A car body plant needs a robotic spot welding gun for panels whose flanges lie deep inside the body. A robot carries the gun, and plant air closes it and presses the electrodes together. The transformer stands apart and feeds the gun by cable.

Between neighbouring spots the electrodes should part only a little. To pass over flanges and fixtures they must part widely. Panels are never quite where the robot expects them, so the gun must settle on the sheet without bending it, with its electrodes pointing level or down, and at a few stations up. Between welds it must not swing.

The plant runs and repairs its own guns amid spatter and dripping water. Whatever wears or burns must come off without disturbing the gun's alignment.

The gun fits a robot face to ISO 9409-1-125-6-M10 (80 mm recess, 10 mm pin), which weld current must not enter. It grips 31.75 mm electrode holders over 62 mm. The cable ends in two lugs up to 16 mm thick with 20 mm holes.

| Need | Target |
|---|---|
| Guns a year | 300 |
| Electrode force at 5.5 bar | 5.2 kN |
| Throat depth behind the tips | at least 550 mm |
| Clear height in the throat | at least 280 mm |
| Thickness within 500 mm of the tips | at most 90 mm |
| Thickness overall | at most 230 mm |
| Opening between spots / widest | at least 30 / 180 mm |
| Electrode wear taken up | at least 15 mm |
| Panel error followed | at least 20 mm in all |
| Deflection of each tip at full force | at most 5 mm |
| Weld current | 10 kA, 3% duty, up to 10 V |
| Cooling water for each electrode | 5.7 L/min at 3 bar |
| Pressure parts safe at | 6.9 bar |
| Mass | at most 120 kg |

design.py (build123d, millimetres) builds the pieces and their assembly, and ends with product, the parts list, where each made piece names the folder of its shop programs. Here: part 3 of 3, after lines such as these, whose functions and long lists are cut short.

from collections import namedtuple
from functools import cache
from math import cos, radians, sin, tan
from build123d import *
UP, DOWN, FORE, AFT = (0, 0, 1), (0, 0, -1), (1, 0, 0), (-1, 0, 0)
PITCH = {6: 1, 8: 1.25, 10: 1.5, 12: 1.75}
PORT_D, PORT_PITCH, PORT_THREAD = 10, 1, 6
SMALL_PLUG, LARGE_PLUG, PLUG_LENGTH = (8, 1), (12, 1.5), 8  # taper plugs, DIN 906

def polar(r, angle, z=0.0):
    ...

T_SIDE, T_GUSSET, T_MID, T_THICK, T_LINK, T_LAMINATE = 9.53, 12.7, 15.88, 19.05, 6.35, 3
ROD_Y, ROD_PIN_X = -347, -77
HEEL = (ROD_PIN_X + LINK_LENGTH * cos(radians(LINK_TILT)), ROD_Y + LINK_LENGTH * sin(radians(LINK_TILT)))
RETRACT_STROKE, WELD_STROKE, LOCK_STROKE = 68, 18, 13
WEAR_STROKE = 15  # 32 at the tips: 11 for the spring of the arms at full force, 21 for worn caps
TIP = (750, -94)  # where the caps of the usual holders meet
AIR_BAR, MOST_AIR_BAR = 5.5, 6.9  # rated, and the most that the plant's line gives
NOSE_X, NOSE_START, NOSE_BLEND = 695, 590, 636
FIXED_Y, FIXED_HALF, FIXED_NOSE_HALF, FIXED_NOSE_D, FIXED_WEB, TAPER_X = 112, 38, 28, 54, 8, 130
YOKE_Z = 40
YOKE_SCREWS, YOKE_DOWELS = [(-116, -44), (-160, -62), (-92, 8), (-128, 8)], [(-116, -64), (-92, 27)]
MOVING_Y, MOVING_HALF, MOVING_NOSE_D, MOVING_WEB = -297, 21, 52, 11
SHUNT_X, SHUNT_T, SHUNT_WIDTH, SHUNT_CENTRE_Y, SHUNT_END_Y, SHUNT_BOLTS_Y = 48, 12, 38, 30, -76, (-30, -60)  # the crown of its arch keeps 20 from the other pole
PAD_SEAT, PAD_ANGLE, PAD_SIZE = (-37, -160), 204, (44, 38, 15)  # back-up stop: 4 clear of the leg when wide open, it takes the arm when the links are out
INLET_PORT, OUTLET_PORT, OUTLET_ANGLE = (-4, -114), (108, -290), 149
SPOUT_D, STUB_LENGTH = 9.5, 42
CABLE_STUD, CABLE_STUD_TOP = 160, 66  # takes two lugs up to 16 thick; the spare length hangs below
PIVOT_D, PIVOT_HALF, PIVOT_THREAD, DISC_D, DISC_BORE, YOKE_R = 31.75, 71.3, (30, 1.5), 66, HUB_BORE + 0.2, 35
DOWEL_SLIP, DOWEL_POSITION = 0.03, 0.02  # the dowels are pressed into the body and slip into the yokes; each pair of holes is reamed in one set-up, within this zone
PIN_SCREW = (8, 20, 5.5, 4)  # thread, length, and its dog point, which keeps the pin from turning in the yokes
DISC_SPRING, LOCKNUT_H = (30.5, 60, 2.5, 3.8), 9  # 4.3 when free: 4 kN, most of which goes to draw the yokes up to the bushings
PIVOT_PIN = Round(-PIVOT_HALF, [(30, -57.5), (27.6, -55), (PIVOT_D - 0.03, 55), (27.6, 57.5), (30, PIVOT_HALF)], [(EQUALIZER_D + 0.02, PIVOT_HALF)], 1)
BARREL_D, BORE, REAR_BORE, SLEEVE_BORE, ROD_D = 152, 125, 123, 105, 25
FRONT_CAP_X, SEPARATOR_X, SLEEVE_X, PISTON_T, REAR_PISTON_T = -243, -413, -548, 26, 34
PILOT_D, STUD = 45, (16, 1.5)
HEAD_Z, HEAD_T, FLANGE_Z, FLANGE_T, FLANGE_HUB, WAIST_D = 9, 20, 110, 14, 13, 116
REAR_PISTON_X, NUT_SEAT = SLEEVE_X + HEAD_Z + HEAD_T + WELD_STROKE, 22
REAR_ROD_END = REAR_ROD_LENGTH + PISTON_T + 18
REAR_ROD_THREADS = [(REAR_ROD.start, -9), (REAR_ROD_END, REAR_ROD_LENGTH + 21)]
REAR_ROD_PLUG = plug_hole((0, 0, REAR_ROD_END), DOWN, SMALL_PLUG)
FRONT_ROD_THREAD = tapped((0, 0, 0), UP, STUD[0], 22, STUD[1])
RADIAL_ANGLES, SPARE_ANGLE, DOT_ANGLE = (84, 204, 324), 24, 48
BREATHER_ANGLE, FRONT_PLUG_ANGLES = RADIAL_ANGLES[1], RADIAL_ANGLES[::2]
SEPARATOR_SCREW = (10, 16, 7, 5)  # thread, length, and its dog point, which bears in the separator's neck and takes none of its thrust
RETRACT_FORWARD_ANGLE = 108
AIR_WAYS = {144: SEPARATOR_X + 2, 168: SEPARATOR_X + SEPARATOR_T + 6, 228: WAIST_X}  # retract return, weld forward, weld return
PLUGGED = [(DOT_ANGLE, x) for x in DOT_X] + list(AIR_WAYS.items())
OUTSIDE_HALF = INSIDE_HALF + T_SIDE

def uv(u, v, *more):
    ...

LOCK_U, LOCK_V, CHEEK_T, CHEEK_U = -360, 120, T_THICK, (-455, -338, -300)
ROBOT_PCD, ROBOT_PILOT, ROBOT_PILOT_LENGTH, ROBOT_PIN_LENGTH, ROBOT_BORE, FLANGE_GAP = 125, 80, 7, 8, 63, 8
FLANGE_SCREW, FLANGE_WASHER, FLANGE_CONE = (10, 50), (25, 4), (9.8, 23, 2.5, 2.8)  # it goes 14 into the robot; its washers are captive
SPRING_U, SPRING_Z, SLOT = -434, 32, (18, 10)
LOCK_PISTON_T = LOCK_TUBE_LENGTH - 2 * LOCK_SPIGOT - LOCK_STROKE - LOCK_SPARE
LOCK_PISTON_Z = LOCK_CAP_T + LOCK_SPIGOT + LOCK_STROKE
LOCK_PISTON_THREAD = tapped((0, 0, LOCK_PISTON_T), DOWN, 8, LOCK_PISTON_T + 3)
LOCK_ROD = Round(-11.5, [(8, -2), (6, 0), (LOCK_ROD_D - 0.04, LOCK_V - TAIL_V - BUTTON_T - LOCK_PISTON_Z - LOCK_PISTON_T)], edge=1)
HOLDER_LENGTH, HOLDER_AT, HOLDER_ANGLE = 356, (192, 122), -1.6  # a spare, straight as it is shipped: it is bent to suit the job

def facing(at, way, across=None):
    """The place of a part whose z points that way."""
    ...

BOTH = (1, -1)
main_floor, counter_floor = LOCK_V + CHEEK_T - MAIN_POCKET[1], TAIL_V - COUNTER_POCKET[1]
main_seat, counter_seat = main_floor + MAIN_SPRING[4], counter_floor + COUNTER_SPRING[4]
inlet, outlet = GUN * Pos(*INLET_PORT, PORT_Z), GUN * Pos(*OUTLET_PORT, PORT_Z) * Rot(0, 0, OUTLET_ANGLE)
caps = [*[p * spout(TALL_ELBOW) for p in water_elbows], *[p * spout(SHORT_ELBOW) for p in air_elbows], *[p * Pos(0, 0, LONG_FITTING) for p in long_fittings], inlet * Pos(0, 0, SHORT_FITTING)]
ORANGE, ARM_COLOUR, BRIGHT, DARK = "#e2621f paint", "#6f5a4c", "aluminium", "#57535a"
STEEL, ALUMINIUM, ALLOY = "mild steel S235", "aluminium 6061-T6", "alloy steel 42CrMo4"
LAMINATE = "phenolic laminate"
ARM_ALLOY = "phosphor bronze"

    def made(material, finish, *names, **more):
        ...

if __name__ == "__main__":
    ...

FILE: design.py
    def thread(male, size, z0, z1):
        return [{"male": male, "d": size[0], "pitch": size[1], "from": [0, 0, z0], "to": [0, 0, z1]}]

    def fitting(name, grams):
        return {"bought": name, "material": "brass", "finish": "brass", "grams": grams, "threads": thread(True, (PORT_D, PORT_PITCH), 0, -PORT_THREAD)}

    def plug(kind, size, material, finish, grams):
        return {"bought": f"{kind} M{size[0]} x {size[1]}", "material": material, "finish": finish, "grams": grams, "threads": thread(True, size, 0, -PLUG_LENGTH)}

    def dog_point(size):
        d, length, _, dog = size
        return {"bought": f"dog point set screw ISO 4028 M{d} x {length}", "material": "steel", "finish": "blackened steel", "grams": round(d * d * length / 220),
                "threads": thread(True, (d, PITCH[d]), 0, dog - length)}

    def seal(size):
        return {"bought": "ORING " + size, "material": "rubber NBR"}

    def copies(name, count, first=1):
        return [f"{name}-{k}" for k in range(first, first + count)]

    def put(names, way, travel, **more):
        return {"put": [names] if isinstance(names, str) else names, "from": list(way), "travel": travel, **more}

    def aside(name, *steps):
        return {"group": name, "steps": list(steps)}

    def point(x, y, z=0):
        return [x, y, z + OUTSIDE_HALF]

    def outward(name, first, angles, travel):
        return [put(f"{name}-{first + k}", (0, -sin(radians(a)), cos(radians(a))), travel) for k, a in enumerate(angles)]

    def opened(*names):  # rubber is stretched or bent into its place, and snap rings and bands are sprung in
        return {"put": list(names), "in_place": "opened"}

    def pose(seconds, retract, weld, lock):
        return {"move": {"retract": retract, "weld": weld, "lock": lock}, "seconds": seconds}

    def mouth(place):
        return list((place * Pos(0, 0, -3)).position)

    def dowel_holes(*heights):
        return [{"at": [*p, z], "size": "H7", "position": DOWEL_POSITION} for z in heights for p in YOKE_DOWELS]

    def minus(way):
        return tuple(-c for c in way)

    U, V, NORTH, PAD_WAY, ALONG_HOLDER = uv(1, 0, 0), uv(0, 1, 0), (0, 1, 0), polar(1, PAD_ANGLE), polar(1, HOLDER_ANGLE)
    piston_area, rod_area, sleeve_area, retract_area = (0.7854 * d * d for d in (BORE, ROD_D, SLEEVE_BORE, REAR_BORE))
    retract_force = round(retract_area * AIR_BAR / 10, -2)
    weld_force = round((piston_area - rod_area + sleeve_area) * AIR_BAR / 10, -2)
    tip_force = round(weld_force * -ROD_Y / TIP[0], -2)
    nose_force = round(tip_force * TIP[0] / NOSE_X, -2)  # bends the arms as the tip force does; the two noses are always loaded together

    product = {
        "name": "Robot spot welding gun",
        "yearly": 300,
        "part_of": "spot welding robot",
        "stands": False,
        "mounted": ["Robot plate-1"],
        "beside": ["Cross shim-1", "Line shim-1"],
        "pieces": {
            **made(ARM_ALLOY, ARM_COLOUR, "Fixed body", "Moving arm"),
            **made("copper", ARM_COLOUR + " paint", "Terminal bar", "Shunt block"),
            **made("stainless steel 304", "stainless steel", "Fixed supply tube", "Fixed return tube", "Moving supply tube", "Moving return tube"),
            **made("sintered bronze", "bronze", "Pivot bushing"),
            **made("brass C360", "brass", "Deflector plug"),
            **made("acetal (POM)", "black plastic", "Spring guide"),
            **made(ALLOY, "chrome", "Lock rod", threads=thread(True, LOCK_PISTON_THREAD.thread, LOCK_ROD.start, LOCK_ROD.outside[0][1])),
            **made("copper", "#5c4336", "Outlet stub", "Electrode holder", "Deflector tube"),
            **made(STEEL, ORANGE, "Side plate", "Upper ear", "Lower ear", "Robot plate", "Lock plate", "Stop plate", "Tail", "Tail foot", "Tail gusset", "Mounting plate"),
            **made(STEEL, "blackened steel", "Yoke"),
            **made("steel C45", "zinc steel", "Link"),
            **made(STEEL, "zinc steel", "Cross shim", "Line shim"),
            **made("aluminium 6063-T6", DARK, "Barrel"),
            **made(ALUMINIUM, "#38383c", "Lock tube", "Retract sleeve"),
            **made(ALUMINIUM, BRIGHT, "Rear cap", "Front cap", "Separator", "Sleeve head", "Sleeve flange", "Rear piston", "Front piston", "Port plug",
                   "Lock rear cap", "Lock front cap"),
            **made(ALUMINIUM, BRIGHT, "Lock piston", threads=thread(False, LOCK_PISTON_THREAD.thread, 0, LOCK_PISTON_T)),
            **made(ALLOY, "chrome", "Front rod", threads=thread(False, STUD, 0, FRONT_ROD_THREAD.thread[2])),
            **made(ALLOY, "chrome", "Rear rod", threads=[*[t for span in REAR_ROD_THREADS for t in thread(True, STUD, *span)],
                                                         *thread(False, SMALL_PLUG, REAR_ROD_END, REAR_ROD_END - REAR_ROD_PLUG.thread[2])]),
            **made(ALLOY, "steel", "Pivot pin", threads=[t for s in BOTH for t in thread(True, PIVOT_THREAD, s * PIVOT_HALF, s * PIVOT_PIN.outside[3][1])]),
            **made(ALLOY, "steel", "Equalizer pin", "Link pin", "Heel sleeve", "Wear button"),
            **made("phosphor bronze", "bronze", "Rod bush", "Ear bush", "Lock bush"),
            **made(LAMINATE, "#8d9683 plastic", "Pivot sleeve", "Heel bush", "Cable sleeve", "Bar sleeve", "Insulating washer", "Insulating disc", "Insulating strip",
                   "Lug bush", "Flange insulator", "Flange sleeve", "Pin bush"),
            **made(LAMINATE, "#7b7a72 plastic", "Stop pad"),
            **made("rubber CR", "#4b504e rubber", "Shunt cover"),
            **made("PET", "#cf5a3c plastic", "Warning label"),
            **made("PET", "#efeac4 plastic", "Data label"),
            **made("spring steel", "zinc steel", "Main spring", "Counter spring"),
            "Shunt": {"bought": "laminated copper shunt, C form, 38 x 12, leaves 0.13, one end slotted, with insulating protector leaves", "material": "copper", "finish": "copper",
                      "grams": 1500, "flexible": True},
            "Bumper": {"bought": "polyurethane buffer 40 x 25, 92 Shore A, with stud M10 x 30", "material": "TPU", "finish": "black rubber", "grams": 70, "threads": thread(True, (10, 1.5), 0, -30)},
            "Water elbow": fitting("brass hose elbow M10 x 1 taper, tall", 95),
            "Air elbow": fitting("brass swivel hose elbow M10 x 1 taper", 32),
            "Water inlet": fitting("brass hose fitting M10 x 1 taper", 26),
            "Long fitting": fitting("brass hose fitting M10 x 1 taper, extended", 62),
            "Outlet elbow": fitting("brass solder elbow M10 x 1 taper to 9.5 mm tube", 22),
            **{name: plug("taper plug DIN 906", LARGE_PLUG, "steel", "blackened steel", 5) for name in ("Cap plug", "Barrel plug")},
            **{name: plug("taper plug DIN 906", SMALL_PLUG, "steel", "blackened steel", 2) for name in ("Web plug", "Rod plug")},
            "Water plug": plug("taper plug DIN 906", SMALL_PLUG, "stainless steel 304", "stainless steel", 2),
            "Breather": plug("sintered bronze breather plug", LARGE_PLUG, "sintered bronze", "bronze", 5),
            "Separator screw": dog_point(SEPARATOR_SCREW), "Pin screw": dog_point(PIN_SCREW),
            "Separator ring": {"bought": "bevelled internal snap ring 125 x 2.7, circlip", "material": "spring steel", "finish": "blackened steel", "grams": 34, "flexible": True},
            "Eye bush": {"bought": "steel plain bearing bush 12 x 14 x 18 with a woven PTFE fabric liner, 140 MPa dynamic", "material": "steel", "finish": "zinc steel", "grams": 5},
            "Washer M12": {"bought": "heavy washer 13 x 30 x 6, DIN 7349", "material": "steel", "finish": "zinc steel", "grams": 27},
            "Conical washer M12": {"bought": "conical spring washer 13 x 29 x 3, DIN 6796", "material": "spring steel", "finish": "zinc steel", "grams": 12},
            "Flange screw": {"bought": "socket screw M10 x 50, class 10.9, with captive conical and plain washers", "material": "steel", "finish": "blackened steel", "grams": 62,
                             "hosted": True, "threads": thread(True, (10, 1.5), 0, FLANGE_WASHER[1] + FLANGE_CONE[3] - FLANGE_SCREW[1])},
            "End shim": {"bought": "shim ring 20 x 28 x 0.5, DIN 988", "material": "steel", "finish": "steel", "grams": 1.2},
            "Dust cap": {"bought": "vinyl dust cap 9.5 x 15", "material": "PVC", "finish": "#d8344a plastic", "grams": 1},
            "Pivot nut": {"bought": "self-locking nut KMK 6, M30 x 1.5, with integral locking insert", "material": "steel", "finish": "blackened steel", "grams": 50,
                          "threads": thread(False, PIVOT_THREAD, 0, LOCKNUT_H)},
            "Disc spring": {"bought": "disc spring 60 x 30.5 x 2.5, DIN 2093", "material": "spring steel", "finish": "blackened steel", "grams": 41},
            "Sleeve ring": {"bought": "internal snap ring SB 112 x 2.5, circlip", "material": "spring steel", "finish": "blackened steel", "grams": 25, "flexible": True},
            "Scraper ring": {"bought": "internal circlip 32 x 1.2, DIN 472", "material": "spring steel", "finish": "blackened steel", "grams": 2, "flexible": True},
            "Scraper": {"bought": "metal rod scraper 25 x 32 x 3", "material": "brass", "finish": "brass", "grams": 7},
            "Wear band": {"bought": "PTFE guide ring 125 x 122 x 9.5, split", "material": "PTFE", "finish": "#6b5a3a plastic", "grams": 12, "flexible": True},
            "Sleeve wear band": {"bought": "PTFE guide ring 123 x 120 x 9.5, split", "material": "PTFE", "finish": "#6b5a3a plastic", "grams": 12, "flexible": True},
            "Rear wear band": {"bought": "PTFE guide ring 105 x 102 x 9.5, split", "material": "PTFE", "finish": "#6b5a3a plastic", "grams": 10, "flexible": True},
            "Spring washer": {"bought": "large washer M8, ISO 7093", "material": "steel", "finish": "zinc steel", "grams": 6},
            "Keeper": {"bought": "large washer M8, ISO 7093", "material": "steel", "finish": "zinc steel", "grams": 6},
            "Bore seal": seal("119x3.5"), "Rear bore seal": seal("117x3.5"), "Separator seal": seal("120x2.5"), "Holder seal": seal("26.5x2.5"),
            "Head seal": seal("104x3.5"), "Rear piston seal": seal("99x3.5"), "Rod seal": seal("24.5x3.5"), "Passage seal": seal("8x1.5"),
            "Stud seal": seal("15.5x2"), "Lock tube seal": seal("72.5x2"), "Lock piston seal": seal("70x3.5"), "Lock rod seal": seal("19.5x2.5"),
            # Screws, plugs, fittings and the joints of the rods go in with anaerobic thread lock, which also seals; the join isn't listed
            **{name: {"bought": size} for name, size in {
                "Dome nut": "DIN1587 M10", "Washer M6": "ISO7089 M6", "Washer M8": "ISO7089 M8", "Washer M10": "ISO7089 M10", "Flange pin": "ISO2338 10x30",
                "Keeper screw": "ISO7380 M8x16", "Nut M8": "ISO4032 M8", "Cable nut": "ISO4032 M12",
                "Main spring rod": "ROD M8x260", "Counter spring rod": "ROD M8x190", "Piston nut": "ISO10511 M16x1.5", "Dowel": "ISO2338 10x30", "Link clip": "DIN6799 10",
                "Stop bolt": "ISO4017 M10x30", "Cable bolt": f"ROD M12x{CABLE_STUD}", "Bar bolt": "ISO4017 M12x45"}.items()},
            **{name: {"bought": size, "material": "stainless steel 304", "finish": "stainless steel"} for name, size in {
                "Shunt bolt": "ISO4017 M10x30", "Shunt screw": "ISO7380 M10x30", "Nose plug": "ISO7380 M8x8", "Cover screw": "ISO7380 M6x12"}.items()},
            **{name: {"bought": size, "finish": "blackened steel"} for name, size in {
                "Lock tie screw": "ISO4762 M6x70", "Lock mounting screw": "ISO4762 M8x30", "Clamp screw": "ISO4762 M8x25", "Yoke screw": "ISO4762 M10x35",
                "Plate screw": "ISO4762 M10x35", "Foot screw": "ISO4762 M10x65", "Short cylinder screw": "ISO10642 M10x35", "Long cylinder screw": "ISO4762 M10x60",
                "Rear cap screw": "ISO4762 M6x35", "Front cap screw": "ISO4762 M6x30", "Key screw": "ISO4026 M8x10"}.items()},
        },
        "bodies": {
            "bracket": ["Robot plate-1"],
            "lock piston": ["Lock piston-1", "Lock rod-1", "Lock piston seal-1"],
            "gun": ["Fixed body-1", "Fixed supply tube-1", "Fixed return tube-1", *copies("Clamp screw", 2), "Key screw-1", "Water plug-1", *copies("Water elbow", 2),
                    *copies("Air elbow", 4), "Long fitting-3", *copies("Dust cap", 6), "Dust cap-9", "Electrode holder-1", "Holder seal-1", "Deflector plug-1", "Deflector tube-1",
                    "Terminal bar-1", "Shunt block-1", "Insulating strip-1", "Cable sleeve-1", *copies("Bar sleeve", 2), *copies("Lug bush", 2), *copies("Insulating washer", 2),
                    *copies("Washer M12", 4), *copies("Conical washer M12", 4), *copies("Cable nut", 2), "Cable bolt-1", *copies("Bar bolt", 2), "Shunt-1", *copies("Washer M10", 2),
                    *copies("Shunt screw", 2), *copies("Yoke", 2), *copies("Yoke screw", 8), *copies("Dowel", 4), "Pivot pin-1", "Pin screw-1", *copies("End shim", 2),
                    *copies("Disc spring", 2), *copies("Pivot nut", 2), "Equalizer pin-1", *copies("Keeper", 2), *copies("Keeper screw", 2),
                    "Mounting plate-1", *copies("Plate screw", 2), "Tail foot-1", "Tail-1", "Tail gusset-1", *copies("Wear button", 2), *copies("Foot screw", 4),
                    *copies("Short cylinder screw", 2), *copies("Long cylinder screw", 2), "Barrel-1", "Rear cap-1", "Front cap-1", *copies("Rear cap screw", 6),
                    *copies("Front cap screw", 6), *copies("Cap plug", 6), "Breather-1", *copies("Barrel plug", 3), *copies("Separator screw", 3), *copies("Port plug", 7),
                    *copies("Passage seal", 6), "Separator-1", "Separator ring-1", "Separator seal-1", "Bore seal-1", "Rear bore seal-1", *copies("Rod seal", 2), "Rod bush-1", "Scraper-1",
                    "Scraper ring-1", "Main spring rod-1", "Spring guide-1", "Spring washer-1", "Washer M8-1", *copies("Nut M8", 4)],
            "sleeve": ["Retract sleeve-1", "Sleeve head-1", "Sleeve flange-1", *copies("Sleeve ring", 2), *copies("Rear bore seal", 2, 2), *copies("Head seal", 2), "Rod seal-3",
                       *copies("Sleeve wear band", 2)],
            "rod": ["Front rod-1", "Rear rod-1", "Front piston-1", "Rear piston-1", "Piston nut-1", "Rod plug-1", "Bore seal-2", "Rear piston seal-1", *copies("Stud seal", 2),
                    "Wear band-1", "Rear wear band-1", "Eye bush-1"],
            "link": [*copies("Link", 2), *copies("Link pin", 2), *copies("Link clip", 2)],
            "arm": ["Moving arm-1", "Moving supply tube-1", "Moving return tube-1", *copies("Clamp screw", 2, 3), "Key screw-2", "Water plug-2", *copies("Web plug", 3), "Nose plug-1",
                    "Water inlet-1", "Dust cap-10", "Outlet elbow-1", "Outlet stub-1", "Stop pad-1", "Stop bolt-1", *copies("Washer M10", 3, 3), *copies("Shunt bolt", 2),
                    "Pivot sleeve-1", *copies("Insulating disc", 4), *copies("Pivot bushing", 2), *copies("Heel bush", 2), "Heel sleeve-1", "Eye bush-2"],
        },

        "joins": [
            # MIG fillet welds
            *[[side, plate, "weld"] for side in copies("Side plate", 2) for plate in ("Robot plate-1", "Lock plate-1", "Stop plate-1")],
            ["Side plate-1", "Lower ear-1", "weld"], ["Side plate-2", "Upper ear-1", "weld"], *[[ear, "Robot plate-1", "weld"] for ear in ("Lower ear-1", "Upper ear-1")],
            ["Tail-1", "Tail foot-1", "weld"], ["Tail gusset-1", "Tail foot-1", "weld"], ["Tail gusset-1", "Tail-1", "weld"],
            # cast in: the arms are poured round their cooling tubes, which lie in the sand moulds in prints and on chaplets
            *[[casting, f"{arm} {way} tube-1", "overmould"] for arm, casting in (("Fixed", "Fixed body-1"), ("Moving", "Moving arm-1")) for way in ("supply", "return")],
            ["Ear bush-1", "Upper ear-1", "press"], ["Ear bush-2", "Lower ear-1", "press"], ["Rod bush-1", "Front cap-1", "press"],
            *[[c, "Moving arm-1", "glue"] for c in ["Pivot sleeve-1", *copies("Heel bush", 2)]], *[["Heel sleeve-1", c, "glue"] for c in copies("Heel bush", 2)],
            *[[c, "Pivot sleeve-1", "press"] for c in copies("Pivot bushing", 2)], ["Lock bush-1", "Lock front cap-1", "press"],
            ["Eye bush-1", "Front rod-1", "press"], ["Eye bush-2", "Heel sleeve-1", "press"], *[[c, "Link-1", "press"] for c in copies("Link pin", 2)],
            ["Flange insulator-1", "Robot plate-1", "press"], ["Pin bush-1", "Robot plate-1", "press"], ["Flange pin-1", "Pin bush-1", "press"],
            *[[c, "Robot plate-1", "glue"] for c in copies("Flange sleeve", 6)],
            ["Shunt block-1", "Terminal bar-1", "solder"],  # silver-brazed by torch
            ["Deflector tube-1", "Deflector plug-1", "solder"], ["Deflector plug-1", "Electrode holder-1", "press"],
            *[[c, "Barrel-1", "press"] for c in copies("Port plug", 7)],
            *[[c, "Tail-1", "press"] for c in copies("Wear button", 2)], *[[c, "Fixed body-1", "press"] for c in copies("Dowel", 4)],
            # the soft caps are pushed on by hand, and come off for the hoses
            *[[cap, on, "press"] for cap, on in zip(copies("Dust cap", 10), copies("Water elbow", 2) + copies("Air elbow", 4) + copies("Long fitting", 3) + ["Water inlet-1"])],
            ["Outlet stub-1", "Outlet elbow-1", "solder"], ["Warning label-1", "Side plate-2", "glue"], ["Data label-1", "Side plate-2", "glue"],
            ["Electrode holder-1", "Fixed body-1", "rests"],  # a spare, taped into the channel of the fixed arm for shipping and taken off before use
        ],
        "joints": [
            {"name": "equalizer", "type": "hinge", "on": "bracket", "moves": "gun", "at": point(0, 0), "axis": UP, "range": [-2, 0]},
            {"name": "lock", "type": "slide", "on": "bracket", "moves": "lock piston", "at": point(*uv(LOCK_U, LOCK_V - LOCK_PISTON_Z)), "axis": minus(V), "range": [-LOCK_STROKE, 0]},
            {"name": "retract", "type": "slide", "on": "gun", "moves": "sleeve", "at": point(SLEEVE_X, ROD_Y), "axis": FORE, "range": [-RETRACT_STROKE, 0]},
            # 0 is where new caps meet; the stroke beyond is reached only by worn caps, or with none fitted
            {"name": "weld", "type": "slide", "on": "sleeve", "moves": "rod", "at": point(REAR_PISTON_X, ROD_Y), "axis": FORE, "range": [-WELD_STROKE, WEAR_STROKE], "after": {"retract": 0}},
            {"name": "link", "type": "hinge", "on": "rod", "moves": "link", "at": point(ROD_PIN_X, ROD_Y), "axis": UP, "range": [-2, 31]},
            {"name": "jaw", "type": "hinge", "on": "gun", "moves": "arm", "at": point(0, 0), "axis": UP, "range": [-16.1, 2.6]},
        ],
        "loops": [{"between": ["link", "arm"], "at": point(*HEEL), "axis": UP}],
        "followers": [{"joint": "equalizer", "between": ["Wear button-1", "Lock rod-1"], "toward": -1}],
        "stops": [
            {"joint": "retract", "at": 0, "between": ["Sleeve flange-1", "Separator-1"]}, {"joint": "retract", "at": -RETRACT_STROKE, "between": ["Retract sleeve-1", "Rear cap-1"]},
            {"joint": "weld", "at": -WELD_STROKE, "between": ["Rear piston-1", "Sleeve head-1"]}, {"joint": "weld", "at": WEAR_STROKE, "between": ["Front piston-1", "Front cap-1"]},
            {"joint": "equalizer", "at": 0, "between": ["Wear button-2", "Bumper-1"]},
            {"joint": "lock", "at": 0, "between": ["Lock rod-1", "Wear button-1"]},  # with the tail on its bumper
            {"joint": "lock", "at": -LOCK_STROKE, "between": ["Lock piston-1", "Lock rear cap-1"]}],
        "springs": [
            {"copy": "Main spring-1", "from": ["bracket", point(*uv(SPRING_U, main_floor, SPRING_Z))], "to": ["gun", point(*uv(SPRING_U, main_seat, SPRING_Z))]},
            {"copy": "Counter spring-1", "from": ["gun", point(*uv(SPRING_U, counter_floor, -SPRING_Z))], "to": ["bracket", point(*uv(SPRING_U, counter_seat, -SPRING_Z))]},
            # the shunt is no spring: it is a limp conductor that bends with the jaw
            {"copy": "Shunt-1", "from": ["gun", point(-SHUNT_X - SHUNT_T / 2, SHUNT_END_Y)], "to": ["arm", point(SHUNT_X + SHUNT_T / 2, SHUNT_END_Y)]}],
        # Air pistons at 5.5 bar; the cell's valves set their speeds. The weld piston returns with 4.5 kN.
        "drives": [
            {"joint": "weld", "by": ["Barrel-1", "Front piston-1"], "rated": weld_force, "peak": weld_force, "speed": 140, "brake": False},
            {"joint": "retract", "by": ["Barrel-1", "Retract sleeve-1"], "rated": retract_force, "peak": retract_force, "speed": 200, "brake": False},
            {"joint": "lock", "by": ["Lock tube-1", "Lock piston-1"], "rated": 2490, "peak": 2490, "speed": 100, "brake": False}],
        "tolerances": {
            "Yoke": {"general": "ISO 2768-mK", "datums": [[-140, -30, 0], [0, 0, T_MID / 2], [*YOKE_DOWELS[0], T_MID / 2]], "features": dowel_holes(T_MID / 2)},
            "Fixed body": {"datums": [[-140, -30, YOKE_Z], *[[*p, YOKE_Z - 5] for p in YOKE_DOWELS]], "features": dowel_holes(YOKE_Z - 5, 5 - YOKE_Z)}},
        "tools": [{"on": "Fixed body-1", "at": point(NOSE_X, FIXED_Y), "payload_kg": 0}],
        # Supplies, all from the cell; the gun has no board, sensor or stop button, and is shipped without hoses or cable:
        #   weld current, 10 kA at 3% duty and up to 10 V: cable boss, upper face - fixed body - sheet - moving arm - shunt - terminal bar - cable boss, lower face;
        #     the cable's two lugs go over the collars of the lug bushes, and the class 8.8 stud is tightened to 25 kN; the flange insulator keeps both poles off the robot
        #   air, 5.5 bar: Air elbow-1 retract forward, -2 retract return, -3 weld forward, -4 weld return; Long fitting-1 lock, -2 unlock
        #   water, 5.7 L/min an arm: Water elbow-1 to the fixed socket and back to Water elbow-2 and Long fitting-3; Water inlet-1 to the moving socket and back
        #     to Outlet stub-1; a holder with its shank and cap closes each circuit: its seal sits behind the key screw, and its deflector plug in the end of the supply
        "cables": [],
        "order": [
            put("Side plate-1", UP, 50), put("Lower ear-1", UP, 50), put("Robot plate-1", UP, 50), put("Lock plate-1", UP, 50), put("Stop plate-1", UP, 50),
            aside("upper side", put("Side plate-2", UP, 50), put("Upper ear-1", DOWN, 50)), put("@upper side", UP, 60),
            put("Ear bush-1", DOWN, 20), put("Ear bush-2", UP, 20),
            put("Pin bush-1", NORTH, 25), put("Flange insulator-1", NORTH, 20), put("Flange pin-1", NORTH, 35),
            put(copies("Flange sleeve", 6), minus(NORTH), 22), put(copies("Flange screw", 6), minus(NORTH), 45),
            put("Bumper-1", V, 40), put("Washer M10-6", minus(V), 20), put("Dome nut-1", minus(V), 20),
            aside("lock ram", put("Lock piston-1", V, 30), put("Lock rod-1", minus(V), 30), opened("Lock piston seal-1")),
            aside("lock front", put("Lock front cap-1", V, 30), put("Lock bush-1", V, 30), opened("Lock tube seal-2", "Lock rod seal-1")),
            aside("lock cylinder", put("Lock rear cap-1", V, 30), opened("Lock tube seal-1"), put("Lock tube-1", minus(V), 30), put("@lock ram", minus(V), 40),
                  put("@lock front", minus(V), 60), put(copies("Lock tie screw", 4), minus(V), 80),
                  put("Long fitting-1", minus(U), 20)),  # its hexagon can't turn beside the lock plate: it is tightened here, with a flat toward the plate
            put("@lock cylinder", minus(U), 160), put(copies("Lock mounting screw", 3), V, 40),
            aside("ram", put("Rear rod-1", AFT, 30), put("Rod plug-1", FORE, 15),
                  aside("front piston", put("Front piston-1", FORE, 30), opened("Bore seal-2", "Wear band-1", "Stud seal-1")), put("@front piston", FORE, 60),
                  put("Front rod-1", FORE, 40), put("Eye bush-1", UP, 25)),
            aside("separator", put("Separator-1", FORE, 30), opened("Separator seal-1", "Rod seal-2")),
            aside("sleeve", put("Retract sleeve-1", AFT, 30), aside("flange", put("Sleeve flange-1", FORE, 30), opened("Head seal-2", "Rod seal-3")), put("@flange", FORE, 60),
                  opened("Sleeve ring-2", *copies("Rear bore seal", 2, 2), *copies("Sleeve wear band", 2))),
            aside("rear piston", put("Rear piston-1", AFT, 30), opened("Rear piston seal-1", "Rear wear band-1", "Stud seal-2")),
            aside("sleeve head", put("Sleeve head-1", AFT, 30), opened("Head seal-1")),
            aside("front cap", put("Front cap-1", FORE, 30), opened("Bore seal-1", "Rod seal-1"), put("Rod bush-1", FORE, 45), put("Scraper-1", FORE, 15), opened("Scraper ring-1"),
                  put(copies("Passage seal", 3, 4), AFT, 20), *outward("Cap plug", 5, FRONT_PLUG_ANGLES, 15), *outward("Breather", 1, [BREATHER_ANGLE], 15)),
            aside("rear cap", put("Rear cap-1", AFT, 30), opened("Rear bore seal-1"), put(copies("Passage seal", 3), FORE, 20), *outward("Cap plug", 1, (*RADIAL_ANGLES, SPARE_ANGLE), 15)),
            aside("cylinder", put("Barrel-1", AFT, 30), *outward("Port plug", 1, [a for a, _ in PLUGGED], 10),
                  put("@separator", FORE, 190), opened("Separator ring-1"), *outward("Separator screw", 1, RADIAL_ANGLES, 25), *outward("Barrel plug", 1, RADIAL_ANGLES, 15),
                  put("@ram", FORE, 280), put("@sleeve", AFT, 225), put("@rear piston", AFT, 170), put("Piston nut-1", AFT, 160), put("@sleeve head", AFT, 120), opened("Sleeve ring-1"),
                  put("@front cap", FORE, 190), put(copies("Front cap screw", 6), FORE, 45), put("@rear cap", AFT, 30), put(copies("Rear cap screw", 6), AFT, 50),
                  *outward("Air elbow", 1, (RETRACT_FORWARD_ANGLE, *AIR_WAYS), 15), put(copies("Dust cap", 4, 3), AFT, 20),
                  put("Mounting plate-1", FORE, 160), put(copies("Short cylinder screw", 2), FORE, 45)),
            aside("tail", put("Tail foot-1", AFT, 30), put("Tail-1", AFT, 30), put("Tail gusset-1", (-0.6, -0.8, 0), 40), put("Wear button-1", V, 15), put("Wear button-2", minus(V), 15)),
            aside("terminal", put("Terminal bar-1", DOWN, 30), put("Shunt block-1", UP, 20), put("Shunt-1", UP, 60), put(copies("Washer M10", 2), FORE, 15),
                  put(copies("Shunt screw", 2), FORE, 35), put("Insulating strip-1", UP, 20)),
            # each casting is poured round its two tubes, not put over them
            aside("arm", put(["Moving supply tube-1", "Moving return tube-1"], UP, 30), put("Moving arm-1", UP, 30),
                  put(["Pivot sleeve-1", "Heel bush-1"], UP, 80), put("Heel bush-2", DOWN, 45),
                  aside("heel", put("Heel sleeve-1", UP, 30), put("Eye bush-2", UP, 25)), put("@heel", UP, 30),
                  put("Insulating disc-3", UP, 20), put("Insulating disc-1", UP, 20), put("Pivot bushing-1", UP, 45),
                  put("Insulating disc-4", DOWN, 20), put("Insulating disc-2", DOWN, 20), put("Pivot bushing-2", DOWN, 45),
                  put([*copies("Clamp screw", 2, 3), "Key screw-2"], DOWN, 40), put([*copies("Web plug", 3), "Nose plug-1"], UP, 25), put("Water plug-2", minus(NORTH), 15),
                  put("Stop pad-1", PAD_WAY, 20), put("Washer M10-5", PAD_WAY, 15), put("Stop bolt-1", PAD_WAY, 40),
                  aside("outlet", put("Outlet elbow-1", UP, 20), put("Outlet stub-1", polar(1, OUTLET_ANGLE), 15)), put("@outlet", UP, 20),
                  put("Water inlet-1", UP, 20), put("Dust cap-10", UP, 20)),
            aside("gun", put(["Fixed supply tube-1", "Fixed return tube-1"], UP, 30), put("Fixed body-1", UP, 50),
                  put([*copies("Clamp screw", 2), "Key screw-1"], DOWN, 40), put("Water plug-1", minus(NORTH), 15),
                  put(copies("Dowel", 2), UP, 25), put(copies("Dowel", 2, 3), DOWN, 25),
                  put("@cylinder", AFT, 140), put(copies("Long cylinder screw", 2), FORE, 80), put(copies("Plate screw", 2), AFT, 45),
                  put("@tail", AFT, 30), put(copies("Foot screw", 2, 3), AFT, 90),
                  *[{"put": [f"Foot screw-{k}"], "path": [[-68, 0, 0], [0, 0, 90 * side]]} for k, side in ((1, -1), (2, 1))],
                  put("@terminal", DOWN, 80), put("Cable sleeve-1", DOWN, 85), put(copies("Bar sleeve", 2), DOWN, 25),
                  put([*copies("Insulating washer", 2), "Lug bush-2"], DOWN, 35), put("Lug bush-1", UP, 35), put(copies("Washer M12", 3, 2), DOWN, 15), put("Washer M12-1", UP, 15),
                  put(copies("Conical washer M12", 3, 2), DOWN, 15), put("Conical washer M12-1", UP, 15), put(copies("Bar bolt", 2), DOWN, 50),
                  put("Cable bolt-1", UP, 170), put("Cable nut-1", UP, 25), put("Cable nut-2", DOWN, 55),
                  put("Yoke-2", DOWN, 30), put(copies("Yoke screw", 4, 5), DOWN, 45), put("@arm", UP, 100),
                  put("Yoke-1", UP, 30), put("Pivot pin-1", UP, 140), put(copies("Yoke screw", 4), UP, 45), put("Pin screw-1", FORE, 25),
                  put("Disc spring-1", UP, 25), put("Pivot nut-1", UP, 25), put("Disc spring-2", DOWN, 25), put("Pivot nut-2", DOWN, 25),
                  put(copies("Washer M10", 2, 3), FORE, 15), put(copies("Shunt bolt", 2), FORE, 40),
                  aside("link", put("Link-1", UP, 30), put(copies("Link pin", 2), UP, 45)), put("@link", UP, 45), put("Link-2", DOWN, 20), put(copies("Link clip", 2), AFT, 20),
                  put(copies("Water elbow", 2), UP, 20), put(copies("Dust cap", 2), polar(1, 195), 20), put("Long fitting-3", AFT, 45), put("Dust cap-9", AFT, 20)),
            {"put": ["@gun"], "path": [uv(135, 0, 0), [620, 0, 0]]},
            put(copies("End shim", 2), FORE, 80), put("Equalizer pin-1", UP, 190), put("Keeper-1", UP, 20), put("Keeper screw-1", UP, 30), put("Keeper-2", DOWN, 20), put("Keeper screw-2", DOWN, 30),
            put("Nut M8-2", minus(U), 40), put("Main spring rod-1", V, 270), put("Washer M8-1", minus(V), 65), put("Nut M8-1", minus(V), 65),
            put("Main spring-1", V, 100), put("Spring guide-1", V, 70), put("Spring washer-1", V, 30), put("Nut M8-3", V, 30), put("Nut M8-4", V, 30),
            {"put": ["Counter spring-1"], "path": [uv(0, 10, 0), uv(-50, 0, 0)]},
            put("Spring washer-2", minus(U), 50), put("Nut M8-5", minus(U), 50), put("Nut M8-6", minus(U), 50), put("Nut M8-7", minus(U), 50),
            put("Counter spring rod-1", V, 200), put("Nut M8-8", V, 25),
            put("Long fitting-2", minus(U), 20), put(copies("Dust cap", 2, 7), minus(U), 20),
            opened("Shunt cover-1"), put(copies("Washer M6", 2), UP, 15), put(copies("Cover screw", 2), UP, 25),
            put(copies("Washer M6", 2, 3), DOWN, 15), put(copies("Cover screw", 2, 3), DOWN, 25),
            aside("deflector", put("Deflector plug-1", ALONG_HOLDER, 20), put("Deflector tube-1", ALONG_HOLDER, 380)),
            aside("holder", put("Electrode holder-1", UP, 50), opened("Holder seal-1"), put("@deflector", ALONG_HOLDER, 380)), put("@holder", UP, 50),
            put(["Warning label-1", "Data label-1"], UP, 15), put("Line shim-1", minus(NORTH), 200), put("Cross shim-1", UP, 20),
        ],
        "show": [
            pose(1.2, -RETRACT_STROKE, -WELD_STROKE, 0), pose(1, 0, -WELD_STROKE, 0),  # wide open to reach over the work, then to the working gap
            pose(0.4, 0, -WELD_STROKE, -12), pose(0.4, 0, 0, -12), pose(0.5, 0, 1, -12),  # unlock, close, squeeze and weld
            pose(0.5, 0, -WELD_STROKE, 0), pose(0.5, 0, 0, -12), pose(0.5, 0, 1, -12),  # the next spot
            pose(0.4, 0, -WELD_STROKE, 0), pose(1, -RETRACT_STROKE, -WELD_STROKE, 0)],
        "spec": {
            "grams": 120000,
            "mates": [[copy, f"PCD {ROBOT_PCD}"] for copy in ("Robot plate-1", "Flange insulator-1")],
            "work": [{"drive": "weld", "by": "fluid", "out": "jaw", "travel": 4.5, "newtons": tip_force * TIP[0] * 0.9, "rated": weld_force}],
            "loads": [{"on": "Fixed body-1", "newtons": nose_force, "way": NORTH, "at": point(NOSE_X, FIXED_Y)},
                      {"on": "Moving arm-1", "newtons": nose_force, "way": minus(NORTH), "at": point(NOSE_X, MOVING_Y)},
                      {"in": "Barrel-1", "bar": MOST_AIR_BAR}, {"in": "Lock tube-1", "bar": MOST_AIR_BAR}],
            "flows": [
                {"of": "water", "bar": 3, "in": mouth(caps[0]), "out": point(NOSE_X - 3, FIXED_Y), "bore": 4},
                {"of": "water", "bar": 3, "in": point(NOSE_X - 3, FIXED_Y), "out": mouth(caps[1]), "bore": 4},
                {"of": "water", "bar": 3, "in": mouth(caps[-1]), "out": point(NOSE_X - 3, MOVING_Y), "bore": 4},
                {"of": "water", "bar": 3, "in": point(NOSE_X - 3, MOVING_Y), "out": mouth(outlet * facing((STUB_LENGTH + 3, 0, 7), FORE)), "bore": 4},
                *[{"of": "air", "bar": AIR_BAR, "in": mouth(cap), "out": point(x, ROD_Y + 40), "bore": 3}
                  for cap, x in zip(caps[2:6], (SLEEVE_X - 30, SEPARATOR_X - 5, SEPARATOR_X + 80, SLEEVE_X + FLANGE_Z - 10))],
                {"of": "air", "bar": AIR_BAR, "in": mouth(caps[4]), "out": point(REAR_PISTON_X - WELD_STROKE / 2, ROD_Y + 40), "bore": 3}]},
    }
